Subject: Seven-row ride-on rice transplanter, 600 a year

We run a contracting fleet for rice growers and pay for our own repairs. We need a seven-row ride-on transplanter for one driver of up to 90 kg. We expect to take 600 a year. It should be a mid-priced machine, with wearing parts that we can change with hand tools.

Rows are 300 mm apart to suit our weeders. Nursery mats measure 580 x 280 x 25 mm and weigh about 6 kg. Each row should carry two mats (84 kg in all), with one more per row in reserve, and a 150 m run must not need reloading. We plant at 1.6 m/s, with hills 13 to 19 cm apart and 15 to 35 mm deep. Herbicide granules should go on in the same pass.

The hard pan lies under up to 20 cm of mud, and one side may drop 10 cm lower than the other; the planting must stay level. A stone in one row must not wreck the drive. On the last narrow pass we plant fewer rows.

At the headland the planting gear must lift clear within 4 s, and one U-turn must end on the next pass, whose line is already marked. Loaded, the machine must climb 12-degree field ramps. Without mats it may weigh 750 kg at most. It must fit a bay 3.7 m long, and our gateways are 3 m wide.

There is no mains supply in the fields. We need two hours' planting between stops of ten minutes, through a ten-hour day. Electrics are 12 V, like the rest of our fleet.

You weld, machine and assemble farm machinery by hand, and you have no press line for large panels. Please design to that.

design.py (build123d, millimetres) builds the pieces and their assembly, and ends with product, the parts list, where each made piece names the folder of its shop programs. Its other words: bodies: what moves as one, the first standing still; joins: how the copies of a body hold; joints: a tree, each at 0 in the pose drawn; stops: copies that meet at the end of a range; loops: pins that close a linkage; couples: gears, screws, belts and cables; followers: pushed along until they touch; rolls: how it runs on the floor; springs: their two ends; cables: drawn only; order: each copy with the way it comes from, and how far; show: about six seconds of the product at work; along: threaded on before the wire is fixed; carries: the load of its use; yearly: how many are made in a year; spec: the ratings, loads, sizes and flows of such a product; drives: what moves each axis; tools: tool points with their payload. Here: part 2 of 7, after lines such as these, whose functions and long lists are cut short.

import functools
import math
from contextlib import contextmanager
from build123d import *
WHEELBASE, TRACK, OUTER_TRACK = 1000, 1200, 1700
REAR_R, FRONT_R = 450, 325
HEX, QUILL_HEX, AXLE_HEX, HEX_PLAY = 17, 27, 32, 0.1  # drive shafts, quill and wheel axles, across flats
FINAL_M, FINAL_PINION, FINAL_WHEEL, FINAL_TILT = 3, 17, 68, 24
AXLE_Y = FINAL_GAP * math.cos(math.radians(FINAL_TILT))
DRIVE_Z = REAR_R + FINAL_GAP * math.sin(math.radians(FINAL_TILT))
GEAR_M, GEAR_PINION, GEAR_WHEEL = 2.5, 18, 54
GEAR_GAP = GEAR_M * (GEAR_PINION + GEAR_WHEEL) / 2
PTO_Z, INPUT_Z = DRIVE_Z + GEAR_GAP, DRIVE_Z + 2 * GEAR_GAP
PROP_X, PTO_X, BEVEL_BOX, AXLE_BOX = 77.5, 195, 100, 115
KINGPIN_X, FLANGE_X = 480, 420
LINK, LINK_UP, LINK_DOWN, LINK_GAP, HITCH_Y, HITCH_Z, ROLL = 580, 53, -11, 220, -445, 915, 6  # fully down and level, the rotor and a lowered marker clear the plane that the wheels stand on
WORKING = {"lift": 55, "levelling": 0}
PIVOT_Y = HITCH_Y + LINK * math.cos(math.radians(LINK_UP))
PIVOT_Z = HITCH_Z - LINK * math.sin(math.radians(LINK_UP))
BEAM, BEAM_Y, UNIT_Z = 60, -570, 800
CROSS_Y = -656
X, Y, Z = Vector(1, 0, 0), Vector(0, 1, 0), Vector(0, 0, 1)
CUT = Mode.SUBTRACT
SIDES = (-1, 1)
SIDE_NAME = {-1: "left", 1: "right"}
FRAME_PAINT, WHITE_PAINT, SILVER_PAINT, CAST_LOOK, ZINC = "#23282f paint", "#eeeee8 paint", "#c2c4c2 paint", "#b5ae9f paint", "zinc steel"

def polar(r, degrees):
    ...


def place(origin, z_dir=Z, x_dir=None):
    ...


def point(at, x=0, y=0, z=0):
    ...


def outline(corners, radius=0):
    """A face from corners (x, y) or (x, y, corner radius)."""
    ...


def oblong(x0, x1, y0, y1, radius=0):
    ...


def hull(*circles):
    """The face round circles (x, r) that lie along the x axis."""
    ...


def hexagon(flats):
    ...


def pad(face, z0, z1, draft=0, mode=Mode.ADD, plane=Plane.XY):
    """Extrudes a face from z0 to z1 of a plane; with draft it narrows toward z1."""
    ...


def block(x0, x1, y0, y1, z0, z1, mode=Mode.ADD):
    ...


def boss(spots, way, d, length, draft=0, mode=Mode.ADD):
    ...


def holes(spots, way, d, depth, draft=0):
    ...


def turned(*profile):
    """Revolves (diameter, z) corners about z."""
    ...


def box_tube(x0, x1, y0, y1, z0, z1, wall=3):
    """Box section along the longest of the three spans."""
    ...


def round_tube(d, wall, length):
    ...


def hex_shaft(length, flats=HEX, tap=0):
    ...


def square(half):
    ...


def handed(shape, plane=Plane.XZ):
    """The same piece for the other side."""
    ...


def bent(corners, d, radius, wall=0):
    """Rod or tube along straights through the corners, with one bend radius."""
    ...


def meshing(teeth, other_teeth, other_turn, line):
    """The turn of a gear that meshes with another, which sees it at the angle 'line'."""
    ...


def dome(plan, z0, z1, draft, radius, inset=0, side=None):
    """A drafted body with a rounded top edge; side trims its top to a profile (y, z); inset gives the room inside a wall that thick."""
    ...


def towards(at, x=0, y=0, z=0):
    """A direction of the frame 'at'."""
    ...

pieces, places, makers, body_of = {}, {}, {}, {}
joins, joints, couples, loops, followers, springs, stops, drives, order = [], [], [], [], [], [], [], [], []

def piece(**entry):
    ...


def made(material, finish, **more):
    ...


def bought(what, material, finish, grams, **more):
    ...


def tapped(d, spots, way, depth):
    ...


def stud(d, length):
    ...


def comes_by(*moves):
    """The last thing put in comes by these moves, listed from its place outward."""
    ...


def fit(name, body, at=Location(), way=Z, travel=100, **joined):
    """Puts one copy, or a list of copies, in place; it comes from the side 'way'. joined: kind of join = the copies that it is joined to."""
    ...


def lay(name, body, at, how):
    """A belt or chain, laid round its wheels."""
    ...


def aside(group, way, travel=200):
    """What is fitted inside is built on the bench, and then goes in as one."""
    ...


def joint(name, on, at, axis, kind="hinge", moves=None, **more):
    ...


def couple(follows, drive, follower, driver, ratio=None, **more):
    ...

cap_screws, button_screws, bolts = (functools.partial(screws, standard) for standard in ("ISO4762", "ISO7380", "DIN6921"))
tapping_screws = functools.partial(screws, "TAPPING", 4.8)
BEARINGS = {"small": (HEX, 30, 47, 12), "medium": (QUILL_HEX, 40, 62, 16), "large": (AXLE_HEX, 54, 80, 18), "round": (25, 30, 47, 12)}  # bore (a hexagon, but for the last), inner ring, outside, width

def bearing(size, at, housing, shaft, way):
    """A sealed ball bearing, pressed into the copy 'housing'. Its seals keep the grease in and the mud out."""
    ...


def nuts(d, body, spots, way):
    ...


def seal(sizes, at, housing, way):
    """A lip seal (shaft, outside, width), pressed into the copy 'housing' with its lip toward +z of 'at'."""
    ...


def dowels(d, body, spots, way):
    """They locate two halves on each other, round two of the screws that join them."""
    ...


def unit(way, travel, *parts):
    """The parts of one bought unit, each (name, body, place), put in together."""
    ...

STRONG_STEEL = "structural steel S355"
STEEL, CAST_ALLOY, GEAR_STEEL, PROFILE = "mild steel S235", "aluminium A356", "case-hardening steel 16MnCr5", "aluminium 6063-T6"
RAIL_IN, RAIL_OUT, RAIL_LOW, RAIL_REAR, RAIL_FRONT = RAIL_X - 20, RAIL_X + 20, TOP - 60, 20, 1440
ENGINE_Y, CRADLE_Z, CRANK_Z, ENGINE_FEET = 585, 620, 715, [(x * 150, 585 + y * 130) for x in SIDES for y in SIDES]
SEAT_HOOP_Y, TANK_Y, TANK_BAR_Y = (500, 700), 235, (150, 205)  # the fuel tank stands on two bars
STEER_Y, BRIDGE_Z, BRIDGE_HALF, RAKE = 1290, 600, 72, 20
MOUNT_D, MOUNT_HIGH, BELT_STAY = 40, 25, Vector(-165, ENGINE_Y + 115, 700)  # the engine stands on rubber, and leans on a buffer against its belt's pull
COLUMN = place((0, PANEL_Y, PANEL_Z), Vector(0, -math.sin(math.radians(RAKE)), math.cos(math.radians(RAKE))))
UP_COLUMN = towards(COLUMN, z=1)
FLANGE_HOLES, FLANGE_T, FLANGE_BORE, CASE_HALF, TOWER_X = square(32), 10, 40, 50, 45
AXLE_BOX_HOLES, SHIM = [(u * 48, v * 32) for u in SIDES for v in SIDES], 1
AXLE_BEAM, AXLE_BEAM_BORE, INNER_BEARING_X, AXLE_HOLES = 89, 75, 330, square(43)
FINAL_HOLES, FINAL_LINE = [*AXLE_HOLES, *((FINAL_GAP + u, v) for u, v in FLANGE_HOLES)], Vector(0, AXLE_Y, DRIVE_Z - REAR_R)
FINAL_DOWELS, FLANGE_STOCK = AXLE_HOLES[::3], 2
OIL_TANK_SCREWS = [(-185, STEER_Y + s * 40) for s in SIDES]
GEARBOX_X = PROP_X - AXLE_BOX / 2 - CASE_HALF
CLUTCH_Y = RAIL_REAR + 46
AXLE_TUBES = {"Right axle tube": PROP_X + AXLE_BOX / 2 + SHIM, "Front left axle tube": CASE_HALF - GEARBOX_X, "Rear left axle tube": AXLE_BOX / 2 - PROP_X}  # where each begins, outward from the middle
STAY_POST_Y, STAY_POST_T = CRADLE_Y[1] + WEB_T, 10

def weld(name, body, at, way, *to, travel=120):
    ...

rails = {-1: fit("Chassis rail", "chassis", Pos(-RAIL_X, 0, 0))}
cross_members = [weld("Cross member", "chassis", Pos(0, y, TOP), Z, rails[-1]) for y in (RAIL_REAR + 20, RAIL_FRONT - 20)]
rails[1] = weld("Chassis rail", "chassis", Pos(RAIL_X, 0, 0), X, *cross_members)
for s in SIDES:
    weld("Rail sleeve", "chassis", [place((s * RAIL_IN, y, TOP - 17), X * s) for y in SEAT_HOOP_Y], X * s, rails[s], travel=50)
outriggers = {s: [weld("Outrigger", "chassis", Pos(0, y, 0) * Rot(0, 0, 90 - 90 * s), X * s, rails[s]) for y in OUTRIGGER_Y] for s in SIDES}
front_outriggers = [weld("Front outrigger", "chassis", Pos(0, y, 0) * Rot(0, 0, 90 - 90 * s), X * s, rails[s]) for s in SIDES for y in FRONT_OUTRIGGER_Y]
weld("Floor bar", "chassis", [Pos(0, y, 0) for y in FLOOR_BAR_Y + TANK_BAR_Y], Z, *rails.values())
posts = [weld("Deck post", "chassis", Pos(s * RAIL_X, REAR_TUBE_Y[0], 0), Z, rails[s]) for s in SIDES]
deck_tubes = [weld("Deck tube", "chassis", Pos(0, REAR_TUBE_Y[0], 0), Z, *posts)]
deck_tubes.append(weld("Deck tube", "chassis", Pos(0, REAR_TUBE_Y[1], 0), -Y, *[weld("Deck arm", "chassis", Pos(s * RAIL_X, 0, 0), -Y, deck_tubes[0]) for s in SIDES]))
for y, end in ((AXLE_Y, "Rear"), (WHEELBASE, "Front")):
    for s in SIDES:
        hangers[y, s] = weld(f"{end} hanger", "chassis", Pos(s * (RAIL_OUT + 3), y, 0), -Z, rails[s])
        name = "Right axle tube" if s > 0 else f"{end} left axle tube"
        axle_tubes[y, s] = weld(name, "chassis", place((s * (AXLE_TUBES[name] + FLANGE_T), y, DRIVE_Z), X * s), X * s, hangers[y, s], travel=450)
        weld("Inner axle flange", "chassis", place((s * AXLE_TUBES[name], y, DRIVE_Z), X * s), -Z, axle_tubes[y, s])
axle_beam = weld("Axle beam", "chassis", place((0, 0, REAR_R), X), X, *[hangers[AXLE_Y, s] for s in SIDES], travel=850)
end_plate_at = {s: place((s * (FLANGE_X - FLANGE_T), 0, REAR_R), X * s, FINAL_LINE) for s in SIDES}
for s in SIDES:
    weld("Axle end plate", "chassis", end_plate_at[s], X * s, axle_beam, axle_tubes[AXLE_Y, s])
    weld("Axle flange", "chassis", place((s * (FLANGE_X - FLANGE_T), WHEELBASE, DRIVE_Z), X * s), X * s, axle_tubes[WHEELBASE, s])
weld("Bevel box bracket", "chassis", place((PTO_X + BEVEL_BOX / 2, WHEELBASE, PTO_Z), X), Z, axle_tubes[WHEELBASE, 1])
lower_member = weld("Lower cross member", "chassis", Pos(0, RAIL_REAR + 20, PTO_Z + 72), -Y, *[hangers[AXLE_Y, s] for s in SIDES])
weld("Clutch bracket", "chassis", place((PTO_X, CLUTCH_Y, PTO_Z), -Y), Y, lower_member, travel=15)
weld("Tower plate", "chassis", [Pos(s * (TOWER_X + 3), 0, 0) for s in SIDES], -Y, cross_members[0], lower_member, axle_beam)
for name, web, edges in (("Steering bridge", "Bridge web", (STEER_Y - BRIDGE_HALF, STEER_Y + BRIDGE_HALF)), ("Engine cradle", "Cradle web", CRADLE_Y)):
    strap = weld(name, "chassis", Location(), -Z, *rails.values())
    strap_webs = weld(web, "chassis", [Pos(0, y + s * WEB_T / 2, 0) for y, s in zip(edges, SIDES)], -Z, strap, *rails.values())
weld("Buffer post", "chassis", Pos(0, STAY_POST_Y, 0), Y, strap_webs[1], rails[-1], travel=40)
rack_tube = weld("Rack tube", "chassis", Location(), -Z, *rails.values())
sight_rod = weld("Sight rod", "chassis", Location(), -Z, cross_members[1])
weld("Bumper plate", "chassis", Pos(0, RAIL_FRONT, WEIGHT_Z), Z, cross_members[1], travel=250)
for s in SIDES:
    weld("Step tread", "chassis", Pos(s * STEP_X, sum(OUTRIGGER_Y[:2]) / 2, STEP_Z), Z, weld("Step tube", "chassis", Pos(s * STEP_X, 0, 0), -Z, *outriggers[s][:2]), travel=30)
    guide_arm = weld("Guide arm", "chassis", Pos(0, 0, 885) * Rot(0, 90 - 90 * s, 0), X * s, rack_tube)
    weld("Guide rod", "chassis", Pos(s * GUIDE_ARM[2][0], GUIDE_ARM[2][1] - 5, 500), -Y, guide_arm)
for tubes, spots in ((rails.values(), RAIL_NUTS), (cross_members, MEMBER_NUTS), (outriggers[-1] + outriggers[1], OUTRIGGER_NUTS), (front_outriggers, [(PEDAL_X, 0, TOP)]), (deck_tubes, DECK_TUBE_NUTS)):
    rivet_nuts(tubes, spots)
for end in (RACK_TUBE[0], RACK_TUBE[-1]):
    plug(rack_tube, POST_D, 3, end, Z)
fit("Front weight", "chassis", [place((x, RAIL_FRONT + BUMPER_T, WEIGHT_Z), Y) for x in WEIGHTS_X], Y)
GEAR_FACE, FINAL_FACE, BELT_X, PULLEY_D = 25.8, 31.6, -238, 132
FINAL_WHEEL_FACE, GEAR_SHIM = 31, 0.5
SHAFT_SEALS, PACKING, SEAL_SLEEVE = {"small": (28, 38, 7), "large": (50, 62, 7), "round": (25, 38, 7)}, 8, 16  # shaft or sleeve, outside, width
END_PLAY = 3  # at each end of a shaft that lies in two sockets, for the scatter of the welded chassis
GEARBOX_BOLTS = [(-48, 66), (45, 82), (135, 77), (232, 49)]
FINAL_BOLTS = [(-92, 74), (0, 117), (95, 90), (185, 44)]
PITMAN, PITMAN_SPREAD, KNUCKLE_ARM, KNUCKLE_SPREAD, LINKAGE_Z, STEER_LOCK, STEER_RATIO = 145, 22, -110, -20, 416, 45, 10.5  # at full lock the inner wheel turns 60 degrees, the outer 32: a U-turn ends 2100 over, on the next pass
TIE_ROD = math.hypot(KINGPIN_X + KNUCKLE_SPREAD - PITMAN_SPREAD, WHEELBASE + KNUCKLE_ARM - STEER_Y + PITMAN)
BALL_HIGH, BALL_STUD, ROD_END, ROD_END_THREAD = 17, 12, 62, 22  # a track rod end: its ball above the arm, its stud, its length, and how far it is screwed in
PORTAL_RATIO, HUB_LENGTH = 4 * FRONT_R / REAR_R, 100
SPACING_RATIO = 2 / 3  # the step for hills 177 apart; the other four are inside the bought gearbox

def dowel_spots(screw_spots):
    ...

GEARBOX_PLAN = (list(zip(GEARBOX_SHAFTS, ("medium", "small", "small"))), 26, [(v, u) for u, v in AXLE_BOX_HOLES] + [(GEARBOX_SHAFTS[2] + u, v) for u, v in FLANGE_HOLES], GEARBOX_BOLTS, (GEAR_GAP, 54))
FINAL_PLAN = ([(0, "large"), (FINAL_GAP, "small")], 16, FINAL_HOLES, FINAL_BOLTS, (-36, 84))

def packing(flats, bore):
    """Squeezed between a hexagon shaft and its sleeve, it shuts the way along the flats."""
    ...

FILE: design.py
@made("rubber NBR", "black rubber")
def make_axle_packing():
    with BuildPart() as part:
        packing(AXLE_HEX, SHAFT_SEALS["large"][0] - 8)
    return part.part


@bought("end cover seal EC 38 x 7, NBR on a steel cup", "rubber NBR", "black rubber", 11)
def make_end_cover():
    with BuildPart() as part:
        d = SHAFT_SEALS["small"][1] + 0.1
        turned((0, 0), (d, 0), (d, -6.4), (d - 1, -7), (d - 4, -7), (d - 4, -1.2), (0, -1.2))
    return part.part


SHAFT_STEEL = "alloy steel 42CrMo4"
FRONT_SHAFT_END, REAR_SHAFT_END, COUNTER_ENDS = FLANGE_X + 30, FLANGE_X + CASE_HALF + 28, (GEARBOX_X - 38, PTO_X + BEVEL_BOX / 2)
SOCKET, CLUTCH_FLOOR = 20, 62  # to the floor of the input socket, from a bevel box's middle and from the planting clutch's flange


QUILL_ENDS = (GEARBOX_X - GEARBOX_PLAN[1] - BEARINGS["medium"][3] - 2, PROP_X - 35)


@made(SHAFT_STEEL, "steel")
def make_drive_quill():
    """Joins the gearbox's main wheel to the cage of the front differential; the left front shaft runs through it."""
    with BuildPart() as part:
        hex_shaft(QUILL_ENDS[1] - QUILL_ENDS[0], QUILL_HEX)
        holes([(0, 0, 0)], Z, 20.5, QUILL_ENDS[1] - QUILL_ENDS[0])
    return part.part


QUILL_PIN = QUILL_ENDS[0] - 2.2 + FRONT_SHAFT_END - END_PLAY  # from the left front shaft's outer end


@made(SHAFT_STEEL, "steel")
def make_front_shaft():
    with BuildPart() as part:
        hex_shaft(FRONT_SHAFT_END + PROP_X - END_PLAY - 2.2)
        holes([(0, -HEX / 2, QUILL_PIN)], Y, 4, HEX)
    return part.part


@made(SHAFT_STEEL, "steel")
def make_short_front_shaft():
    with BuildPart() as part:
        hex_shaft(FRONT_SHAFT_END - PROP_X - END_PLAY - 2.2)
    return part.part


HALF_SHAFT_PIN = 58.1  # from the outer end: the pin and the end bolt hold the shaft in its case


def half_shaft(side):
    hex_shaft(REAR_SHAFT_END - side * PROP_X - 1)
    holes([(0, 0, 0)], Z, 10, 26)
    holes([(0, -HEX / 2, HALF_SHAFT_PIN)], Y, 4, HEX)


@made(SHAFT_STEEL, "steel")
def make_left_half_shaft():
    with BuildPart() as part:
        half_shaft(-1)
    return part.part


@made(SHAFT_STEEL, "steel")
def make_right_half_shaft():
    with BuildPart() as part:
        half_shaft(1)
    return part.part


@made(SHAFT_STEEL, "steel")
def make_countershaft():
    with BuildPart() as part:
        hex_shaft(COUNTER_ENDS[1] - COUNTER_ENDS[0], tap=10)
    return part.part


@made(SHAFT_STEEL, "steel")
def make_propeller_shaft():
    with BuildPart() as part:
        hex_shaft(WHEELBASE - AXLE_Y - 2 * (SOCKET + END_PLAY))
    return part.part


@made(SHAFT_STEEL, "steel")
def make_take_off_shaft():
    with BuildPart() as part:
        hex_shaft(WHEELBASE - SOCKET - CLUTCH_Y - CLUTCH_FLOOR - 2 * END_PLAY)
    return part.part


AXLE_END, AXLE_SPACER = OUTER_TRACK / 2 + HUB_LENGTH / 2, (45, 3.5)
OUTER_BEARING_X = FLANGE_X + CASE_HALF + FINAL_PLAN[1] + BEARINGS["large"][3]  # its outer face


@made(SHAFT_STEEL, "steel")
def make_rear_axle():
    with BuildPart() as part:
        hex_shaft(AXLE_END - INNER_BEARING_X - 1, AXLE_HEX, 12)  # 1 short, so that its end bolts clamp hubs, spacers, bearings and gear
    return part.part


@made(STEEL, ZINC)
def make_axle_washer():
    with BuildPart() as part:
        boss([(0, 0, 0)], Z, 44, 5)
        holes([(0, 0, 0)], Z, 13, 5)
    return part.part


@bought("shim ring DIN 988, 37 x 47 x 0.5", "steel", "steel", 2.6)
def make_gear_shim():
    with BuildPart() as part:
        round_tube(47, 5, GEAR_SHIM)
    return part.part


@made(STEEL, "steel")
def make_bearing_spacer():
    with BuildPart() as part:
        round_tube(*AXLE_SPACER, FLANGE_X + CASE_HALF - FINAL_WHEEL_FACE / 2 - INNER_BEARING_X - BEARINGS["large"][3])
    return part.part


@made("stainless steel 304", "stainless steel")
def make_inner_axle_spacer():
    """The rear case's lip seal runs on it."""
    with BuildPart() as part:
        round_tube(SHAFT_SEALS["large"][0], 4, (TRACK - HUB_LENGTH) / 2 - OUTER_BEARING_X)
    return part.part


@made(STEEL, FRAME_PAINT)
def make_outer_axle_spacer():
    with BuildPart() as part:
        round_tube(*AXLE_SPACER, (OUTER_TRACK - TRACK) / 2 - HUB_LENGTH)
    return part.part


BEVEL = "spiral bevel gearbox 1:1, size 100, 200 N m, hollow hexagon shafts 17, sealed"
AXLE_BEVEL = "limited-slip differential with spiral bevel gearbox 1:1 on its cage, size 115, 300 N m, 600 at peak, hexagon sockets 27 and 17, sealed"
DIFFERENTIAL = "limited-slip differential bevel gearbox 1:1, size 115, 300 N m, 600 at peak, hollow hexagon shafts 17, sealed"
BEVEL_FEET = [(x * 28, 56, z * 16) for x in SIDES for z in SIDES]


def bevel_case(size, bolt_holes):
    half = size / 2
    pad(oblong(bolt_holes[0][0] - 12, half + 6, 6 - half, half - 6, 10), -half, half, plane=Plane.YZ)
    holes([(-half, 0, 0)], X, 30, size)
    holes([(x, 0, 0) for x in (10 - half, half - 25)], X, 44, 15)
    holes([(0, 0, 0)], Y, 30, size)
    holes([(0, half - 14, 0)], Y, 42, 12)
    holes([(-half, u, v) for u, v in bolt_holes], X, 9, size)


def bevel_sleeve(size):
    half = size / 2
    boss([(0, 0, 0.2 - half)], Z, 30, size - 0.2)
    boss([(0, 0, z) for z in (10 - half, half - 25)], Z, 44, 15)
    pad(hexagon(HEX + HEX_PLAY), -half, half, mode=CUT)


def bevel_socket(size):
    boss([(0, 0, 15.5)], Z, 30, size / 2 - 9.7)
    boss([(0, 0, size / 2 - 14)], Z, 42, 12)  # its bearing
    pad(hexagon(HEX + HEX_PLAY), SOCKET, size, mode=CUT)


@bought(BEVEL, "aluminium", "aluminium", 2000, threads=tapped(8, BEVEL_FEET, -Y, 14))
def make_bevel_box():
    with BuildPart() as part:
        bevel_case(BEVEL_BOX, FLANGE_HOLES)
        holes(BEVEL_FEET, -Y, 8, 14)
    return part.part


@bought(BEVEL, "steel", "steel", 520)
def make_bevel_box_sleeve():
    with BuildPart() as part:
        bevel_sleeve(BEVEL_BOX)
    return part.part


@bought(BEVEL, "steel", "steel", 180)
def make_bevel_box_socket():
    with BuildPart() as part:
        bevel_socket(BEVEL_BOX)
    return part.part


@bought(AXLE_BEVEL, "aluminium", "aluminium", 3700)
def make_axle_bevel_box():
    with BuildPart() as part:
        bevel_case(AXLE_BOX, AXLE_BOX_HOLES)
        holes([(-AXLE_BOX / 2, 0, 0)], X, 50, 27)
        holes([(8 - AXLE_BOX / 2, 0, 0)], X, 64, 12)
    return part.part


@bought(AXLE_BEVEL, "steel", "steel", 560)
def make_axle_bevel_sleeve():
    """The differential's cage, with the crown wheel that drives the propeller shaft."""
    with BuildPart() as part:
        end = -AXLE_BOX / 2
        turned((21, end + 0.2), (50, end + 0.2), (50, end + 8), (64, end + 8), (64, end + 20), (50, end + 20), (50, end + 27), (30, end + 27), (30, -end), (21, -end), (21, 32), (26, 32), (26, -32), (21, -32))
        pad(hexagon(QUILL_HEX + HEX_PLAY), end, QUILL_ENDS[1] - PROP_X + 0.2, mode=CUT)
    return part.part


@bought(AXLE_BEVEL, "steel", "steel", 70)
def make_axle_side_gear():
    with BuildPart() as part:
        boss([(0, 0, 0.4)], Z, 26, 31.6)
        pad(hexagon(HEX + HEX_PLAY), 2, 32, mode=CUT)
    return part.part


@bought(AXLE_BEVEL, "steel", "steel", 200)
def make_axle_bevel_socket():
    with BuildPart() as part:
        bevel_socket(AXLE_BOX)
    return part.part


@bought(DIFFERENTIAL, "aluminium", "aluminium", 3800)
def make_differential():
    with BuildPart() as part:
        bevel_case(AXLE_BOX, AXLE_BOX_HOLES)
    return part.part


@bought(DIFFERENTIAL, "steel", "steel", 300)
def make_differential_sleeve():
    with BuildPart() as part:
        boss([(0, 0, 0.3)], Z, 30, AXLE_BOX / 2 - 0.5)
        boss([(0, 0, AXLE_BOX / 2 - 25)], Z, 44, 15)
        pad(hexagon(HEX + HEX_PLAY), 0, AXLE_BOX, mode=CUT)
    return part.part


@bought(DIFFERENTIAL, "steel", "steel", 200)
def make_differential_socket():
    with BuildPart() as part:
        bevel_socket(AXLE_BOX)
    return part.part


def bevel_box(at, facing, fixed, sleeve, socket, way, travel=150):
    """A bevel box at that point, its socket toward +y or -y."""
    parts = unit(way, travel, ("Bevel box", fixed, Pos(at) * Rot(90 - 90 * facing, 0, 0)), ("Bevel box sleeve", sleeve, shaft_at(*at)), ("Bevel box socket", socket, place(at, Y * facing)))
    return parts[1:]


ENGINE = "water-cooled V-twin petrol motor 617 cc, 11.8 kW at 3600 rpm, with radiator, shielded silencer and tail pipe, starter and 12 V 20 A alternator"


@bought(ENGINE, "aluminium", "#55595e paint", 47000, threads=tapped(8, [(x, y - ENGINE_Y, CRADLE_Z + MOUNT_HIGH - CRANK_Z) for x, y in ENGINE_FEET], Z, 20))
def make_engine():
    with BuildPart() as part:
        low = CRADLE_Z + MOUNT_HIGH - CRANK_Z
        pad(oblong(-170, 170, -150, 150, 15), low, low + 22)
        pad(oblong(-115, 115, low - 15, 100, 45), -185, 90, plane=Plane.YZ)  # crankcase
        for s in SIDES:  # cylinders and rocker covers
            pad(oblong(-140, 10, -48, 48, 20), 60, 200, plane=Plane.XY.rotated((s * 36, 0, 0)))
            pad(oblong(-125, -5, -38, 38, 16), 200, 228, 8, plane=Plane.XY.rotated((s * 36, 0, 0)))
        boss([(90, 0, 25)], X, 210, 50)  # flywheel and fan
        pad(oblong(-160, 160, 0, 320, 15), 140, 190, plane=Plane.YZ)  # radiator
        boss([(-65, 0, 90)], Z, 60, 170)
        boss([(-65, 0, 255)], Z, 190, 70)  # air cleaner
        boss([(-150, -140, 0)], X, 85, 230)  # silencer
        bent([(-90, -160, 0), (-90, -235, 0), (-130, -290, -190)], 28, 40)  # tail pipe, down and away from the fuel tank
        boss([(-60, 130, -10)], X, 70, 160)  # starter
        holes([(-185, 0, 0)], X, 25, 60)
        holes([(x, y - ENGINE_Y, low) for x, y in ENGINE_FEET], Z, 8, 20)
    return part.part


@bought("rubber mount 40 x 25, type B, M8, natural rubber 45 Shore, 200 N/mm", "rubber and steel", "black rubber", 75, threads=stud(8, 16) + tapped(8, [(0, 0, MOUNT_HIGH)], -Z, 9))
def make_engine_mount():
    with BuildPart() as part:
        turned((0, -16), (8, -16), (8, 0), (MOUNT_D, 0), (MOUNT_D, MOUNT_HIGH), (8, MOUNT_HIGH), (8, MOUNT_HIGH - 9), (0, MOUNT_HIGH - 9))
    return part.part


@bought("rubber buffer 40 x 15, 70 Shore, 1.8 kN, on a stud M8 x 65", "rubber and steel", "black rubber", 80, threads=stud(8, 65))
def make_belt_buffer():
    """The nut behind it pushes the engine back, and so tightens the belt."""
    with BuildPart() as part:
        turned((0, -65), (8, -65), (8, 0), (MOUNT_D, 0), (MOUNT_D, 13), (MOUNT_D - 4, 15), (0, 15))
    return part.part


def pulley(z):
    turned((0, z - 12), (PULLEY_D + 7, z - 12), (PULLEY_D + 7, z - 8.2), (PULLEY_D - 19, z - 4.2), (PULLEY_D - 19, z + 4.2), (PULLEY_D + 7, z + 8.2), (PULLEY_D + 7, z + 12), (0, z + 12))


@bought(ENGINE, "steel", "blackened steel", 2300)
def make_crankshaft():
    with BuildPart() as part:
        boss([(0, 0, BELT_X)], Z, 25, -125 - BELT_X)
        pulley(BELT_X)
    return part.part


BELT_GAP = math.hypot(WHEELBASE - ENGINE_Y, CRANK_Z - INPUT_Z)


@bought("cogged wedge belt XPB 1250, 16.3 x 13", "rubber", "black rubber", 230)
def make_drive_belt():
    with BuildPart() as part:
        pad(hull((0, PULLEY_D / 2 + 3.5), (BELT_GAP, PULLEY_D / 2 + 3.5)), -4.2, 4.2)  # its flanks are drawn square
        pad(hull((0, PULLEY_D / 2 - 9.5), (BELT_GAP, PULLEY_D / 2 - 9.5)), -5, 5, mode=CUT)
    return part.part


HST = "hydrostatic transmission 18 cc, 50 N m, 0 to 2000 rpm, with servo swash plate sprung to neutral, its angle sensor, wet brake, speed encoder, pulley and gear pump 5 cc"
HST_FACE = GEARBOX_X - CASE_HALF


@bought(HST, "aluminium", "#9a9da1 paint", 8500)
def make_transmission():
    with BuildPart() as part:
        pad(oblong(-46, 46, -46, 46, 10), 0, 12)
        pad(oblong(-66, 66, -21, 21, 10), 10, 50)
        boss([(0, 0, 10)], Z, 64, 40)
        pad(oblong(-78, 78, -21, 21, 10), 45, 135)
        pad(oblong(-21, 21, -62, 62, 10), 45, 135)
        boss([(0, 0, 45)], Z, 68, 90)
        boss([(70, 0, 95)], X, 40, 45)  # oil filter
        holes([(0, 0, 0)], Z, 25, 135)
        holes([(u, v, 0) for u, v in FLANGE_HOLES], Z, 9, 12)
    return part.part


@bought(HST, "steel", "blackened steel", 2150)
def make_transmission_input():
    with BuildPart() as part:
        boss([(0, 0, 70.5)], Z, 25, HST_FACE - BELT_X - 70.5)
        pulley(HST_FACE - BELT_X)
    return part.part


@bought(HST, "steel", "steel", 450)
def make_transmission_output():
    with BuildPart() as part:
        boss([(0, 0, -12)], Z, 25, 82)
        pad(hexagon(HEX), 0, -88)
    return part.part


PORTAL = "steerable portal hub reducer 2.89:1, two bevel gear stages, with mud seals and lock stops"
PORTAL_REACH, PORTAL_DROP = KINGPIN_X - FLANGE_X, DRIVE_Z - FRONT_R
PORTAL_HOLES = [(-PORTAL_REACH, u, v) for u, v in FLANGE_HOLES]


@bought(PORTAL, "aluminium", "aluminium", 2600, threads=tapped(8, PORTAL_HOLES, X, 18))
def make_portal_head():
    with BuildPart() as part:
        pad(oblong(-45, 45, -45, 45, 10), -PORTAL_REACH, 20 - PORTAL_REACH, plane=Plane.YZ)
        boss([(-45, 0, 0)], X, 76, 45)
        turned((0, -72), (70, -72), (70, -45), (88, -36), (88, 30), (66, 48), (0, 48))
        holes([(-PORTAL_REACH, 0, 0)], X, 30, PORTAL_REACH)
        holes([(10 - PORTAL_REACH, 0, 0)], X, 42, 12)
        holes([(0, 0, -72)], Z, 24, 90)
        holes([(0, 0, -72)], Z, 50, 25)
        holes(PORTAL_HOLES, X, 8, 18)
    return part.part


@bought(PORTAL, "steel", "steel", 200)
def make_portal_input():
    with BuildPart() as part:
        boss([(0, 0, 12.5)], Z, 30, PORTAL_REACH - 12.7)
        boss([(0, 0, PORTAL_REACH - 10)], -Z, 42, 12)  # its bearing
        pad(hexagon(HEX + HEX_PLAY), KINGPIN_X - FRONT_SHAFT_END, PORTAL_REACH, mode=CUT)
    return part.part


@bought(PORTAL, "steel", "steel", 620)
def make_portal_kingpin_shaft():
    with BuildPart() as part:
        boss([(0, 0, 18.5 - PORTAL_DROP)], Z, 24, PORTAL_DROP - 0.5)
    return part.part


def knuckle_eye(side):
    return Vector(side * KNUCKLE_SPREAD, KNUCKLE_ARM, LINKAGE_Z - DRIVE_Z)


@bought(PORTAL, "aluminium", "aluminium", 4200)
def make_knuckle_right():
    with BuildPart() as part:
        boss([(0, 0, -PORTAL_DROP)], Z, 78, PORTAL_DROP - 72)
        boss([(0, 0, -72)], Z, 50, 25)
        boss([(-42, 0, -PORTAL_DROP)], X, 160, 70, 4)
        boss([(28, 0, -PORTAL_DROP)], X, 84, 36, 8)
        pad(outline([(-30, -15), (22, -20), (KNUCKLE_SPREAD + 14, KNUCKLE_ARM - 14, 10), (KNUCKLE_SPREAD - 18, KNUCKLE_ARM - 14, 10)]), knuckle_eye(1).Z - 16, knuckle_eye(1).Z)
        holes([(-25, 0, -PORTAL_DROP)], X, 36, 100)
        holes([(0, 0, -PORTAL_DROP)], Z, 24, PORTAL_DROP)
        holes([knuckle_eye(1)], -Z, BALL_STUD, 16)
    return part.part


@bought(PORTAL, "aluminium", "aluminium", 4200)
def make_knuckle_left():
    return handed(make_knuckle_right(), Plane.YZ)


STUB_END = (TRACK + HUB_LENGTH) / 2 - KINGPIN_X


@bought(PORTAL, "steel", "steel", 1250, threads=tapped(12, [(0, 0, STUB_END)], -Z, 30))
def make_stub_axle():
    with BuildPart() as part:
        turned((0, -25), (36, -25), (36, 64), (48, 64), (48, STUB_END - HUB_LENGTH), (0, STUB_END - HUB_LENGTH))
        pad(hexagon(AXLE_HEX), 65, STUB_END)
        holes([(0, 0, STUB_END)], -Z, 12, 30)
    return part.part


STEERING = "hydraulic steering servo motor with 10.5:1 reducer gearbox, lock stops and angle potentiometer"
COLUMN_FOOT, OUTPUT_HEX = -500, 24
COLUMN_BOLTS = [point(COLUMN, u, v, COLUMN_FOOT) for u, v in square(21)]


@bought(STEERING, "cast iron", "#4a4e55 paint", 5200, threads=tapped(6, COLUMN_BOLTS, -UP_COLUMN, 14))
def make_steering_gear():
    with BuildPart() as part:
        pad(oblong(-66, 66, STEER_Y - 66, STEER_Y + 66, 12), BRIDGE_Z, BRIDGE_Z + 12)
        boss([(0, STEER_Y, BRIDGE_Z)], -Z, 100, 140, 3)
        boss([(0, STEER_Y, BRIDGE_Z)], Z, 104, 60)
        boss([point(COLUMN, z=-590)], UP_COLUMN, 78, 590 + COLUMN_FOOT)
        holes([(0, STEER_Y, 450)], Z, 30, 190)
        holes([point(COLUMN, z=-589)], UP_COLUMN, 28, 100)
        holes([point(COLUMN, z=-560)], UP_COLUMN, 40, 12)
        holes([(u, STEER_Y + v, BRIDGE_Z) for u, v in square(52)], Z, 9, 12)
        holes(COLUMN_BOLTS, -UP_COLUMN, 6, 14)
    return part.part


@bought(STEERING, "steel", "steel", 900, threads=tapped(12, [(0, 0, LINKAGE_Z - 12)], Z, 25))
def make_steering_output():
    with BuildPart() as part:
        boss([(0, 0, LINKAGE_Z)], Z, 30, 633 - LINKAGE_Z)
        pad(hexagon(OUTPUT_HEX), LINKAGE_Z - 12, LINKAGE_Z)
        holes([(0, 0, LINKAGE_Z - 12)], Z, 12, 25)
    return part.part


@bought(STEERING, "steel", "steel", 320)
def make_steering_input():
    with BuildPart() as part:
        turned((0, -589), (28, -584), (28, -560), (40, -560), (40, -548), (28, -548), (28, COLUMN_FOOT - 4.5), (0, COLUMN_FOOT - 4.5))
        pad(hexagon(HEX + HEX_PLAY), COLUMN_FOOT - 30, COLUMN_FOOT, mode=CUT)
    return part.part


@bought("hydraulic oil tank 3 litres, with strainer, breather cap and sight glass, filled", "steel", FRAME_PAINT, 4400, threads=tapped(8, [(x, y, BRIDGE_Z) for x, y in OIL_TANK_SCREWS], Z, 15))
def make_oil_tank():
    with BuildPart() as part:
        x = OIL_TANK_SCREWS[0][0]
        add(dome(oblong(x - 60, x + 60, STEER_Y - 70, STEER_Y + 70, 14), BRIDGE_Z, BRIDGE_Z + 190, 0, 10))
        boss([(x, STEER_Y + 60, BRIDGE_Z + 160)], (0, 1, 1), 36, 50)  # filler
        holes([(x, y, BRIDGE_Z) for x, y in OIL_TANK_SCREWS], Z, 8, 15)
    return part.part


COOLER_X, COOLER_Z = RAIL_IN - 8, 960  # on the seat hoops, in the air that the engine's fan draws


@bought("oil cooler 190 x 140 x 40, plate and fin, 40 W/K, with bypass", "aluminium", "black paint", 1400, threads=tapped(8, [(COOLER_X, y, COOLER_Z) for y in SEAT_HOOP_Y], -X, 16))
def make_oil_cooler():
    with BuildPart() as part:
        y0, y1 = SEAT_HOOP_Y
        for y in SEAT_HOOP_Y:
            pad(oblong(COOLER_X - 44, COOLER_X, y - 14, y + 14, 5), COOLER_Z - 72, COOLER_Z + 72)
        for k in range(-4, 5):  # its fins are left out
            block(COOLER_X - 42, COOLER_X - 2, y0, y1, COOLER_Z + 16 * k - 3, COOLER_Z + 16 * k + 3)
        holes([(COOLER_X, y, COOLER_Z) for y in SEAT_HOOP_Y], -X, 8, 16)
    return part.part


@made(STRONG_STEEL, FRAME_PAINT)
def make_pitman_arm():
    with BuildPart() as part:
        pad(outline([(-28, 28, 24), (-PITMAN_SPREAD - 18, -PITMAN - 16, 12), (PITMAN_SPREAD + 18, -PITMAN - 16, 12), (28, 28, 24)]), -12, 0)
        pad(hexagon(OUTPUT_HEX + 0.2), -12, 0, mode=CUT)
        holes([(s * PITMAN_SPREAD, -PITMAN, 0) for s in SIDES], -Z, BALL_STUD, 12)
    return part.part


@made("steel C45", FRAME_PAINT)
def make_tie_rod():
    with BuildPart() as part:
        hex_shaft(round(TIE_ROD) - 2 * (ROD_END - ROD_END_THREAD), HEX, 12)
    return part.part


BALL_JOINT = "track rod end, ball joint 20, hardened, 12 kN, greased and booted, collar stud M12, shank M12"


@bought(BALL_JOINT, "steel", "blackened steel", 130, threads=[{**tapped(12, [(ROD_END, 0, 0)], -X, 38)[0], "male": True}])
def make_rod_end():
    with BuildPart() as part:
        turned((0, 13), (24, 13), (30, 9), (30, -5), (26, -6), (28, -9), (20, -12.5), (0, -12.5))
        boss([(12, 0, 0)], X, 12, ROD_END - 12)
        Sphere(10, mode=CUT)
        holes([(0, 0, 0)], -Z, 16, 13)
    return part.part


@bought(BALL_JOINT, "steel", "steel", 70, threads=[{**tapped(BALL_STUD, [(0, 0, -BALL_HIGH - 33)], Z, 23)[0], "male": True}])
def make_ball_stud():
    with BuildPart() as part:
        Sphere(10)
        turned((0, 0), (14, 0), (14, 4 - BALL_HIGH), (24, 4 - BALL_HIGH), (24, -BALL_HIGH), (BALL_STUD, -BALL_HIGH), (BALL_STUD, -BALL_HIGH - 33), (0, -BALL_HIGH - 33))
    return part.part


@piece(bought="ISO4032 M12", finish=ZINC)
def make_track_nut():
    with BuildPart() as part:
        pad(hexagon(18), 0, 10.8)
        holes([(0, 0, 0)], Z, 12, 10.8)
    return part.part


@bought("shoulder screw ISO 7379 12 x 16, M10", "steel", "blackened steel", 38, threads=stud(10, 12))
def make_shoulder_screw():
    with BuildPart() as part:
        turned((0, -12), (10, -12), (10, 0), (12, 0), (12, 16), (18, 16), (18, 25), (0, 25))
        pad(hexagon(6), 20, 25, mode=CUT)
    return part.part


CLUTCH_SOCKET, CLUTCH_BEARINGS = 36, (10, 78)
SPACING = "five-step hill spacing gearbox, 1.0 to 1.8:1, with 12 V 30 W planting clutch, slip clutch and position encoder"


@bought(SPACING, "aluminium", "aluminium", 2600, threads=tapped(8, [(u, v, 0) for u, v in FLANGE_HOLES], Z, 18))
def make_planting_clutch():
    with BuildPart() as part:
        pad(oblong(-44, 44, -44, 44, 10), 0, 40)
        boss([(0, 0, 40)], Z, 86, 60, 3)
        boss([(30, 0, 70)], X, 34, 30)  # spacing selector
        holes([(0, 0, 0)], Z, 30, 100)
        holes([(0, 0, z) for z in CLUTCH_BEARINGS], Z, 42, 12)
        holes([(u, v, 0) for u, v in FLANGE_HOLES], Z, 8, 18)
    return part.part


@bought(SPACING, "steel", "steel", 230)
def make_clutch_input():
    with BuildPart() as part:
        boss([(0, 0, 50.5)], Z, 30, 49.5)
        boss([(0, 0, CLUTCH_BEARINGS[1])], Z, 42, 12)
        pad(hexagon(HEX + HEX_PLAY), CLUTCH_FLOOR, 100, mode=CUT)
    return part.part


@bought(SPACING, "steel", "steel", 250)
def make_clutch_output():
    with BuildPart() as part:
        boss([(0, 0, 0)], Z, 30, 50)
        boss([(0, 0, CLUTCH_BEARINGS[0])], Z, 42, 12)
        pad(hexagon(HEX), CLUTCH_SOCKET, 0, mode=CUT)
    return part.part


# Wheels
REAR_RIM, FRONT_RIM, HUB_D = 398, 232, 54
RIM_TUBE, RIM_WALL = 30, 2  # the rear rims are rolled from square tube
WHEEL_PAINT = "#3d3733 paint"


@made(STEEL, WHEEL_PAINT)
def make_wheel_hub():
    with BuildPart() as part:
        turned((0, -HUB_LENGTH / 2), (HUB_D - 2, -HUB_LENGTH / 2), (HUB_D, 1 - HUB_LENGTH / 2), (HUB_D, HUB_LENGTH / 2 - 1), (HUB_D - 2, HUB_LENGTH / 2), (0, HUB_LENGTH / 2))
        pad(hexagon(AXLE_HEX + 0.2), -HUB_LENGTH / 2, HUB_LENGTH / 2, mode=CUT)
    return part.part

@made(STEEL, WHEEL_PAINT)
def make_rear_spoke():
    with BuildPart() as part:
        round_tube(27, 2.5, REAR_RIM - RIM_TUBE - 0.3 - HUB_D / 2)
    return part.part


@made(STEEL, WHEEL_PAINT)
def make_front_spoke():
    with BuildPart() as part:
        round_tube(27, 2.5, FRONT_RIM - 4.45 - HUB_D / 2)
    return part.part


@made(STEEL, WHEEL_PAINT)
def make_wheel_gusset():
    with BuildPart() as part:
        pad(outline([c for k in range(3) for c in ((*tuple(polar(230, 120 * k - 4))[:2], 5), (*tuple(polar(230, 120 * k + 4))[:2], 5), (*tuple(polar(72, 120 * k + 60))[:2], 90))]), 0, 3)
        holes([(0, 0, 0)], Z, HUB_D + 0.4, 3)
    return part.part


@made(STRONG_STEEL, WHEEL_PAINT)
def make_rear_rim():
    with BuildPart() as part:
        for half, corner, mode in ((RIM_TUBE / 2, 1.5 * RIM_WALL, Mode.ADD), (RIM_TUBE / 2 - RIM_WALL, RIM_WALL / 2, CUT)):
            revolve(Plane.XZ * Pos(REAR_RIM - RIM_TUBE / 2, 0) * oblong(-half, half, -half, half, corner), Axis.Z, mode=mode)
    return part.part


@made(STEEL, WHEEL_PAINT)
def make_front_rim():
    with BuildPart() as part:
        turned((2 * FRONT_RIM - 8, -30), (2 * FRONT_RIM, -30), (2 * FRONT_RIM, 30), (2 * FRONT_RIM - 8, 30))
    return part.part


@bought("solid paddy tyre 900 x 50, lugged", "rubber", "#2e2925 rubber", 6800)
def make_rear_tyre():
    with BuildPart() as part:
        revolve(Plane.XZ * outline([(REAR_RIM + 0.05, -19, 3), (REAR_R - 22, -22, 12), (REAR_R - 22, 22, 12), (REAR_RIM + 0.05, 19, 3)]), Axis.Z)
        lugs = []
        for k in range(24):  # lugs, with a paddle on every second one
            wide = 52 if k % 2 else 25
            lugs.append(Rot(0, 0, 15 * k) * Solid.extrude(Pos(0, 0, -wide) * outline([(REAR_RIM + 4, -15), (REAR_R - 0.1, -8), (REAR_R - 0.1, 8), (REAR_RIM + 4, 15)]), Z * 2 * wide))
        add(lugs)
    return part.part


@bought("solid paddy tyre 650 x 78", "rubber", "#2e2925 rubber", 8500)
def make_front_tyre():
    with BuildPart() as part:
        revolve(Plane.XZ * outline([(FRONT_RIM + 0.05, -32, 3), (FRONT_R - 50, -39, 40), (FRONT_R - 16, -30, 16), (FRONT_R - 16, 30, 16), (FRONT_R - 50, 39, 40), (FRONT_RIM + 0.05, 32, 3)]), Axis.Z)
        lug = outline([(FRONT_R - 44, -20), (FRONT_R - 0.2, -11), (FRONT_R - 0.2, 11), (FRONT_R - 44, 20)])
        add([Rot(0, 0, 10 * k) * Solid.extrude(Pos(0, 0, (-1) ** k * -6) * lug, Z * (-1) ** k * 46) for k in range(36)])
    return part.part


def fit_wheel(end, body, at, out, turn):
    """A welded wheel with its tyre, pushed onto its hexagon."""
    wheel, count = place(at, out, Y * out.X), {"Rear": 3, "Front": 4}[end]
    with aside(f"wheel {len(places.get('Wheel hub', [])) + 1}", out, 420):
        hub = fit("Wheel hub", body, wheel, out)
        ways = [point(wheel, *tuple(polar(1, turn + 360 * k / count))[:2]) - wheel.position for k in range(count)]
        spokes = [weld(f"{end} spoke", body, place(wheel.position + way * (HUB_D / 2), way, out), way, hub) for way in ways]
        rim = weld(f"{end} rim", body, wheel, out, *spokes)
        if end == "Rear":
            weld("Wheel gusset", body, wheel * Pos(0, 0, 13.5) * Rot(0, 0, turn), out, hub, *spokes)
        return fit(f"{end} tyre", body, wheel, out, glue=rim)  # the tyre maker vulcanises it onto the rim


def axle_end(body, at, out):
    fit("Axle washer", body, place(at, out), out, 20)
    bolts(12, 25, body, [Vector(at) + out * 5], out)


def case_screws(half, spots, filler, way, body="chassis", depth=CASE_HALF):
    cap_screws(6, 50, body, [point(half, x, y, -30) for x, y in spots], way)
    fit("Filler plug", body, place(point(half, *filler, -depth), way), way, 15)


def flange_spots(x, y, z, tilt=0, pattern=FLANGE_HOLES):
    return [point(place((x, y, z), X) * Rot(0, 0, tilt), u, v) for u, v in pattern]


def tube_bolts(length, way, x, y, z, tilt=0, pattern=FLANGE_HOLES):
    """The bolts of an axle tube's flange: they come in one by one from beside the tube."""
    for spot in flange_spots(x, y, z, tilt, pattern):
        bolts(8, length, "chassis", [spot], way)
        comes_by(way * (length + 2), Y * math.copysign(30, spot.Y - y))


SHAFT_TURN = {(WHEELBASE, PTO_Z): meshing(GEAR_PINION, GEAR_WHEEL, 0, 90), (AXLE_Y, DRIVE_Z): meshing(FINAL_PINION, FINAL_WHEEL, 0, FINAL_TILT)}


def shaft_at(x, y, z):
    return place((x, y, z), X) * Rot(0, 0, SHAFT_TURN.get((y, z), 0))


# Planting clutch, take-off, and the gearbox with the propeller shaft's bevel box
clutch_at = place((PTO_X, CLUTCH_Y, PTO_Z), Y)
clutch = unit(Y, 120, ("Planting clutch", "chassis", clutch_at), ("Clutch input", "take-off shaft", clutch_at), ("Clutch output", "planting", clutch_at))
bolts(8, 20, "chassis", [point(clutch_at, u, v, -6) for u, v in FLANGE_HOLES], -Y)
fit("Take off shaft", "take-off shaft", place((PTO_X, CLUTCH_Y + CLUTCH_FLOOR + END_PLAY, PTO_Z), Y))
comes_by((0, 38, 0), (-100, 0, 0), (0, 0, -200))
take_off = bevel_box((PTO_X, WHEELBASE, PTO_Z), -1, "chassis", "countershaft", "take-off shaft", Y)
bolts(8, 110, "chassis", flange_spots(PTO_X - BEVEL_BOX / 2, WHEELBASE, PTO_Z), -X)
comes_by(X * -115, Y * -150, Z * -300)
GEARBOX_BODIES = ("front shaft", "countershaft", "transmission output")  # the first is the quill, with the differential's cage
with aside("gearbox", -Z):
    gearbox = {s: place((GEARBOX_X, WHEELBASE, DRIVE_Z), X * -s, Z) for s in SIDES}
    half = left_gearbox_half = fit("Gearbox half", "chassis", gearbox[-1], -X)
    for body, (z, size) in zip(GEARBOX_BODIES, GEARBOX_PLAN[0]):
        bearing(size, shaft_at(GEARBOX_X - 26 - BEARINGS[size][3], WHEELBASE, DRIVE_Z + z), half, body, X)
    main_wheel = fit("Main wheel", "front shaft", shaft_at(GEARBOX_X - 13, WHEELBASE, DRIVE_Z), X)
    counter_pinion = fit("Gearbox pinion", "countershaft", shaft_at(GEARBOX_X - 13, WHEELBASE, PTO_Z), X)
    fit("Gear spacer", "transmission output", shaft_at(GEARBOX_X - 25.9, WHEELBASE, INPUT_Z), X)
    fit("Main spacer", "front shaft", shaft_at(GEARBOX_X + 0.1, WHEELBASE, DRIVE_Z), X)
    counter_wheel = fit("Gearbox wheel", "countershaft", shaft_at(GEARBOX_X + 13, WHEELBASE, PTO_Z), X)
    input_pinion = fit("Gearbox pinion", "transmission output", shaft_at(GEARBOX_X + 13, WHEELBASE, INPUT_Z), X)
    dowels(6, "chassis", [point(gearbox[1], *p) for p in dowel_spots(GEARBOX_BOLTS)], X)
    with aside("gearbox right half", X, 80):
        half = fit("Gearbox half", "chassis", gearbox[1], X)
        for body, (z, size) in zip(GEARBOX_BODIES, GEARBOX_PLAN[0]):
            bearing(size, shaft_at(GEARBOX_X + 26, WHEELBASE, DRIVE_Z + z), half, body, -X)
    for s in SIDES:
        case_screws(gearbox[s], *GEARBOX_PLAN[-2:], X * s)
    outlet = Vector(GEARBOX_X + CASE_HALF, WHEELBASE, PTO_Z)
    seal(SHAFT_SEALS["small"], place(outlet, -X), half, X)
    with aside("seal sleeve", X, 30):
        at = shaft_at(*(outlet - X * 12))
        fit("Shaft packing", "countershaft", at * Pos(0, 0, 4), X, 20, press=fit("Seal sleeve", "countershaft", at))
    fit("End cover", "chassis", place(outlet + Z * GEAR_GAP, X), X, 12, press=half)
    hst_at = place((HST_FACE, WHEELBASE, INPUT_Z), -X)
    hst = unit(-X, 95, ("Transmission", "chassis", hst_at), ("Transmission input", "transmission input", hst_at), ("Transmission output", "transmission output", hst_at))
    bolts(8, 25, "chassis", flange_spots(HST_FACE - 12, WHEELBASE, INPUT_Z), -X, True)
comes_by((0, -155, 0), (0, 0, -500))
tube_bolts(25, -X, HST_FACE - FLANGE_T, WHEELBASE, DRIVE_Z, 0, AXLE_BOX_HOLES)
with aside("propeller shaft", -Z):
    rear, front = (Vector(PROP_X, y, DRIVE_Z) for y in (AXLE_Y, WHEELBASE))
    differential = unit(Y, 150, ("Differential", "chassis", Pos(rear)), ("Differential socket", "propeller shaft", place(rear, Y)),
                        *(("Differential sleeve", f"{SIDE_NAME[s]} half shaft", shaft_at(*rear) * Rot(90 - 90 * s, 0, 0)) for s in SIDES))
    fit("Propeller shaft", "propeller shaft", place(rear + Y * (SOCKET + END_PLAY), Y), Y)
    front_bevel = unit(Y, 60, ("Axle bevel box", "chassis", Pos(front) * Rot(180, 0, 0)), ("Axle bevel sleeve", "front shaft", shaft_at(*front)), ("Axle bevel socket", "propeller shaft", place(front, -Y)),
                       *(("Axle side gear", f"{SIDE_NAME[s]} front shaft", place(front, X * s)) for s in SIDES))[1:]
fit("Axle shim", "chassis", [place(at + X * AXLE_BOX / 2, X) for at in (rear, front)], -Z)
tube_bolts(140, X, AXLE_TUBES["Right axle tube"] + FLANGE_T, WHEELBASE, DRIVE_Z, 0, AXLE_BOX_HOLES)
bolts(8, 150, "chassis", flange_spots(-AXLE_TUBES["Rear left axle tube"] - FLANGE_T, AXLE_Y, DRIVE_Z, 0, AXLE_BOX_HOLES), -X)
comes_by(X * -155, Z * -250)
nuts(8, "chassis", flange_spots(AXLE_TUBES["Right axle tube"] + FLANGE_T, AXLE_Y, DRIVE_Z, 0, AXLE_BOX_HOLES), X)
fit("Countershaft", "countershaft", shaft_at(COUNTER_ENDS[0], WHEELBASE, PTO_Z), X, 420)
for x, s in zip(COUNTER_ENDS, SIDES):
    bolts(10, 20, "countershaft", [(x, WHEELBASE, PTO_Z)], X * s)
fit("End cover", "chassis", place((HST_FACE, WHEELBASE, PTO_Z), -X), -X, 12, press=left_gearbox_half)
with aside("left front shaft", -X, 560):
    at = shaft_at(END_PLAY - FRONT_SHAFT_END, WHEELBASE, DRIVE_Z)
    fit("Spring pin", "left front shaft", at * place((0, 0, QUILL_PIN), Y), Z, 30, press=fit("Front shaft", "left front shaft", at))
    fit("Drive quill", "front shaft", shaft_at(QUILL_ENDS[0], WHEELBASE, DRIVE_Z), X, 170)
fit("Short front shaft", "right front shaft", place((FRONT_SHAFT_END - END_PLAY, WHEELBASE, DRIVE_Z), -X), X, 400)
with aside("belt buffer", -Y, 70):
    fit("Belt buffer", "chassis", place(BELT_STAY + Y * 15, -Y))
    nuts(8, "chassis", [(BELT_STAY.X, STAY_POST_Y, BELT_STAY.Z)], -Y)
    comes_by(Y * 70)
nuts(8, "chassis", [(BELT_STAY.X, STAY_POST_Y + STAY_POST_T, BELT_STAY.Z)], Y)
comes_by(Y * 30, Z * -400)
with aside("engine", Z, 450):
    engine = unit(Z, 450, ("Engine", "chassis", Pos(0, ENGINE_Y, CRANK_Z)), ("Crankshaft", "crankshaft", shaft_at(0, ENGINE_Y, CRANK_Z)))
    fit("Engine mount", "chassis", [place((x, y, CRADLE_Z + MOUNT_HIGH), -Z) for x, y in ENGINE_FEET], -Z, 25)
comes_by(X * 30, Z * 450)
bolts(8, 12, "chassis", [(x, y, CRADLE_Z - 4) for x, y in ENGINE_FEET], -Z)
belt = lay("Drive belt", "chassis", place((BELT_X, ENGINE_Y, CRANK_Z), X, Vector(0, WHEELBASE - ENGINE_Y, INPUT_Z - CRANK_Z)), "wound")

# Rear axle
tyres, final_gears = {}, {}
for s in SIDES:
    x, out, axle, shaft = s * (FLANGE_X + CASE_HALF), X * s, f"{SIDE_NAME[s]} rear wheel", f"{SIDE_NAME[s]} half shaft"
    halves = {t: place((x, 0, REAR_R), X * -t, FINAL_LINE) for t in SIDES}

    def fit_rear_half(t):
        half = fit("Rear case half", "chassis", halves[t], X * t)
        if t == s:
            bearing("large", place((s * OUTER_BEARING_X, 0, REAR_R), -out), half, axle, X * -t)
        bearing("small", shaft_at(x + t * 22 - 6, AXLE_Y, DRIVE_Z), half, shaft, X * -t)
        return half

    dowels(8, "chassis", [point(end_plate_at[s], u, v, FLANGE_T) for u, v in FINAL_DOWELS], out)
    with aside(f"{SIDE_NAME[s]} rear case", out, 620):
        fit_rear_half(-s)
        final_gears[s] = fit("Final wheel", axle, shaft_at(x, 0, REAR_R), out), fit("Final pinion", shaft, shaft_at(x, AXLE_Y, DRIVE_Z), out)
        fit("Gear shim", axle, place((x + s * FINAL_WHEEL_FACE / 2, 0, REAR_R), out), out)
        dowels(6, "chassis", [point(halves[s], *p) for p in dowel_spots(FINAL_BOLTS)], out)
        with aside(f"{SIDE_NAME[s]} rear case outer half", out, 80):
            outer_half = fit_rear_half(s)
        for t in SIDES:
            case_screws(halves[t], *FINAL_PLAN[-2:], X * t)
        with aside(shaft, -out, 120):
            at = shaft_at(s * REAR_SHAFT_END, AXLE_Y, DRIVE_Z) * Rot(90 + 90 * s, 0, 0)
            fit("Spring pin", shaft, at * place((0, 0, HALF_SHAFT_PIN), Y), towards(at, y=1), 30, press=fit(shaft.capitalize(), shaft, at))
        bolts(10, 20, shaft, [at.position], out)
        fit("End cover", "chassis", place((x + s * CASE_HALF, AXLE_Y, DRIVE_Z), out), out, 12, press=outer_half)
        seal(SHAFT_SEALS["large"], place((x + s * CASE_HALF, 0, REAR_R), -out), outer_half, out)
        fit("Rear axle", axle, place((s * INNER_BEARING_X, 0, REAR_R), out), out, 220)
        fit("Bearing spacer", axle, place((s * (INNER_BEARING_X + BEARINGS["large"][3]), 0, REAR_R), out), -out, 140)
        bearing("large", place((s * INNER_BEARING_X, 0, REAR_R), out), axle_beam, axle, -out)
        axle_end(axle, (s * INNER_BEARING_X, 0, REAR_R), -out)
    tube_bolts(25, -out, s * (FLANGE_X - FLANGE_T), AXLE_Y, DRIVE_Z, FINAL_TILT)
    for u, v in AXLE_HOLES:
        bolts(8, 25, "chassis", [point(end_plate_at[s], u, v)], -out)
        comes_by(out * -30, towards(end_plate_at[s], u, 3 * v))
    with aside(f"{SIDE_NAME[s]} axle spacer", out, 420):
        at = place((s * OUTER_BEARING_X, 0, REAR_R), out)
        fit("Axle packing", axle, at * Pos(0, 0, 1), -out, 20, press=fit("Inner axle spacer", axle, at))
    tyres[axle] = fit_wheel("Rear", axle, (s * TRACK / 2, 0, REAR_R), out, 20)
    fit("Outer axle spacer", axle, place((s * (TRACK + HUB_LENGTH) / 2, 0, REAR_R), out), out, 260)
    fit_wheel("Rear", axle, (s * OUTER_TRACK / 2, 0, REAR_R), out, 95)
    axle_end(axle, (s * AXLE_END, 0, REAR_R), out)
    joint(axle, "chassis", (x, 0, REAR_R), -X, **({"after": WORKING} if s < 0 else {}))

# Front axle and steering
steering = unit(Z, 450, ("Steering gear", "chassis", Location()), ("Steering output", "steering", Pos(0, STEER_Y, 0)), ("Steering input", "steering wheel", COLUMN))
bolts(8, 30, "chassis", [(u, STEER_Y + v, BRIDGE_Z + 12) for u, v in square(52)], Z)
nuts(8, "chassis", [(u, STEER_Y + v, BRIDGE_Z - 4) for u, v in square(52)], -Z)
fit("Oil tank", "chassis", Location(), Z, 300)
bolts(8, 16, "chassis", [(x, y, BRIDGE_Z - 4) for x, y in OIL_TANK_SCREWS], -Z)
joint("steering", "chassis", (0, STEER_Y, 520), Z, range=[-STEER_LOCK, STEER_LOCK])
joint("steering wheel", "chassis", point(COLUMN, z=-530), UP_COLUMN)
couple("steering wheel", "steering", steering[2], steering[1], STEER_RATIO, unit=True)
for s in SIDES:
    side, out, pin = SIDE_NAME[s], X * s, Vector(s * KINGPIN_X, WHEELBASE, DRIVE_Z)
    knuckle, wheel, rod, upright = (f"{side} {what}" for what in ("knuckle", "front wheel", "tie rod", "kingpin shaft"))
    inner, outer = Vector(s * PITMAN_SPREAD, STEER_Y - PITMAN, LINKAGE_Z + BALL_HIGH), pin + knuckle_eye(s) + Z * BALL_HIGH
    run, shank = (outer - inner).normalized(), ROD_END - ROD_END_THREAD + (TIE_ROD - round(TIE_ROD)) / 2
    with aside(f"{side} portal", out, 800):
        portal = unit(out, 120, ("Portal head", "chassis", Pos(pin) * Rot(0, 0, 90 - 90 * s)), ("Portal input", f"{side} front shaft", place(pin, -out)), ("Portal kingpin shaft", upright, Pos(pin)),
                      (f"Knuckle {side}", knuckle, Pos(pin)), ("Stub axle", wheel, place(pin - Z * PORTAL_DROP, out)))
        with aside(rod, Z, 250):
            fit("Tie rod", rod, place(inner + run * shank, run, Z.cross(run)))
            for ball, way, body in ((inner, run, "steering"), (outer, -run, knuckle)):
                with aside(f"{rod} end on {body}", -way, 40):
                    unit(Z, 40, ("Rod end", rod, place(ball, Z, way)), ("Ball stud", body, Pos(ball)))
                    fit("Track nut", rod, place(ball + way * shank, -way, Z.cross(run)), way, 40)
        nuts(BALL_STUD, knuckle, [outer - Z * (BALL_HIGH + 16)], -Z)
    tube_bolts(25, -out, s * (FLANGE_X - FLANGE_T), WHEELBASE, DRIVE_Z)
    tyres[wheel] = fit_wheel("Front", wheel, (s * TRACK / 2, WHEELBASE, FRONT_R), out, 30)
    axle_end(wheel, (s * (TRACK + HUB_LENGTH) / 2, WHEELBASE, FRONT_R), out)
    joint(knuckle, "chassis", pin - Z * 60, Z)
    joint(upright, "chassis", pin - Z * 30, Z)
    joint(wheel, knuckle, pin - Z * PORTAL_DROP + out * 30, X)
    joint(rod, "steering", inner, Z)  # the linkage lies in one plane, so its balls turn about z only
    loops.append({"between": [rod, knuckle], "at": outer, "axis": Z})
    joint(f"{side} front shaft", "chassis", pin - out * 40, X)
    couple(f"{side} front shaft", "front shaft", front_bevel[2 + (s > 0)], front_bevel[0], 1, unit=True)
    couple(upright, f"{side} front shaft", portal[2], portal[1], s, unit=True)
    couple(wheel, upright, portal[4], portal[2], -s / PORTAL_RATIO, unit=True)
fit("Pitman arm", "steering", Pos(0, STEER_Y, LINKAGE_Z), -Z, 30)
axle_end("steering", (0, STEER_Y, LINKAGE_Z - 12), -Z)
nuts(BALL_STUD, "steering", [(s * PITMAN_SPREAD, STEER_Y - PITMAN, LINKAGE_Z - 12) for s in SIDES], -Z)

for s in SIDES:
    joint(f"{SIDE_NAME[s]} half shaft", "chassis", (s * (FLANGE_X + CASE_HALF), AXLE_Y, DRIVE_Z), X)
for name, at, axis in (("propeller shaft", (PROP_X, WHEELBASE - 45, DRIVE_Z), Y), ("front shaft", (GEARBOX_X, WHEELBASE, DRIVE_Z), X),
                       ("countershaft", (GEARBOX_X, WHEELBASE, PTO_Z), X), ("transmission output", (HST_FACE - 30, WHEELBASE, INPUT_Z), X), ("take-off shaft", (PTO_X, WHEELBASE - 45, PTO_Z), Y),
                       ("crankshaft", (-150, ENGINE_Y, CRANK_Z), X), ("transmission input", (HST_FACE - 100, WHEELBASE, INPUT_Z), X), ("planting", (PTO_X, CLUTCH_Y + 25, PTO_Z), Y)):
    joint(name, "chassis", at, axis)
couple("left half shaft", "left rear wheel", final_gears[-1][1], final_gears[-1][0], FINAL_WHEEL / FINAL_PINION)
couple("right rear wheel", "right half shaft", *final_gears[1], FINAL_PINION / FINAL_WHEEL)
# The couples run from the driven wheel back to the transmission, and hold for straight travel; in a turn the differentials share out the speed
couple("propeller shaft", "left half shaft", differential[1], differential[2], 1, unit=True)
couple("right half shaft", "propeller shaft", differential[3], differential[1], 1, unit=True)
couple("front shaft", "propeller shaft", *front_bevel[:2], 1, unit=True)
couple("countershaft", "front shaft", counter_pinion, main_wheel, -GEAR_WHEEL / GEAR_PINION)
couple("transmission output", "countershaft", input_pinion, counter_wheel, -GEAR_WHEEL / GEAR_PINION)
couple("take-off shaft", "countershaft", take_off[1], take_off[0], 1, unit=True)
couple("planting", "take-off shaft", clutch[2], clutch[1], SPACING_RATIO, unit=True)  # taken as engaged; with the unit raised the clutch is open, and the machine drives without planting
couple("transmission input", "crankshaft", hst[1], engine[1], belt=belt)
# The first drive is that of all six wheels: its peak is 50 N m x 36 at the relief valve, its rating what the bevel boxes bear all day.
drives += [{"joint": "left rear wheel", "by": [hst[0], hst[2]], "rated": 1100, "peak": 1800, "speed": 204, "brake": True},
           {"joint": "crankshaft", "by": engine, "rated": 31, "peak": 40, "speed": 21600},
           {"joint": "steering", "by": steering[::2], "rated": 250, "peak": 400, "speed": 55}]


# ------------------------------------------------------------------ lift linkage, hitch and cardan shaft
LINK_X, PIN_HALF, CROSS_TUBE_AT = TOWER_X + 21.4, TOWER_X + 36.8, 250
ROLL_REAR, ROLL_LENGTH = BEAM_Y + BEAM / 2 + 4.2, 130
MAST_Y, MAST_T, ACTUATOR_Z, ACTUATOR_X = -268, 10, 1290, (-30, 415)
ACTUATOR_Y, HITCH_TOP, ROLL_STOP_Y, ROLL_STOP_HALF = MAST_Y + MAST_T + 8, 1252, -327, 229
BALANCE_Y, BALANCE_Z = -365, 1232  # the line of the balance springs
CYLINDER_FROM, CYLINDER_TO = Vector(0, PIVOT_Y, PIVOT_Z + LINK_GAP), Vector(0, HITCH_Y, HITCH_Z)
CARDAN_STUB = 153
CARDAN_FROM, CARDAN_TO = Vector(PTO_X, CLUTCH_Y + CLUTCH_SOCKET - CARDAN_STUB, PTO_Z), Vector(PTO_X, CROSS_Y + SOCKET + CARDAN_STUB, UNIT_Z)


@made(STEEL, FRAME_PAINT)
def make_lift_link():
    with BuildPart() as part:
        box_tube(-15, 15, -LINK - 28, 28, -25, 25)
        holes([(-15, y, 0) for y in (0, -LINK)], X, 25, 30)
    return part.part


@made(STEEL, FRAME_PAINT)
def make_link_cross_tube():
    with BuildPart() as part:
        round_tube(34, 3, 2 * LINK_X - 30)
    return part.part


@bought("sintered bronze bush ISO 2795 20 x 25 x 30", "bronze", "bronze", 36)
def make_link_bush():
    with BuildPart() as part:
        round_tube(25.05, 2.48, 30)
    return part.part


@made(SHAFT_STEEL, ZINC)
def make_link_pin():
    with BuildPart() as part:
        boss([(0, 0, -PIN_HALF)], Z, 20, 2 * PIN_HALF)
        for s in SIDES:
            holes([(0, 0, s * PIN_HALF)], Z * -s, 12, 30)
    return part.part


@made(STEEL, FRAME_PAINT)
def make_hitch_plate():
    with BuildPart() as part:
        pad(outline([(-528, UNIT_Z - 42, 10), (-412, UNIT_Z - 42, 10), (HITCH_Y + 33, 1120, 40), (MAST_Y + MAST_T, 1200, 8), (MAST_Y + MAST_T, 1238, 5), (-300, HITCH_TOP, 20), (-385, HITCH_TOP, 20), (HITCH_Y - 33, 1150, 40), (HITCH_Y - 33, 940, 80), (-528, UNIT_Z + 45, 20)]), -3, 3, plane=Plane.YZ)
        holes([(-3, HITCH_Y, z) for z in (HITCH_Z, HITCH_Z + LINK_GAP)], X, 20.2, 6)
        holes([(-3, BALANCE_Y + s * 6.5, BALANCE_Z) for s in SIDES], X, 7, 6)  # a balance spring's hook goes in at one and out at the other
    return part.part


@made(STEEL, FRAME_PAINT)
def make_hitch_web():
    with BuildPart() as part:
        pad(oblong(-TOWER_X, TOWER_X, -40, 40), 0, 10)
        holes([(0, 0, 0)], Z, 56.4, 10)
    return part.part


@made(STEEL, FRAME_PAINT)
def make_roll_tube():
    with BuildPart() as part:
        seat = [(56, 0), (46, 0), (46, 30), (44, 31)]
        turned(*seat, *((d, ROLL_LENGTH - z) for d, z in seat[::-1]))
    return part.part


@bought("sintered bronze bush ISO 2795 40 x 46 x 30", "bronze", "bronze", 82)
def make_roll_bush():
    with BuildPart() as part:
        round_tube(46.04, 2.99, 30)
    return part.part


COVER_SCREWS = [(x, 1222) for x in (0, 28)]
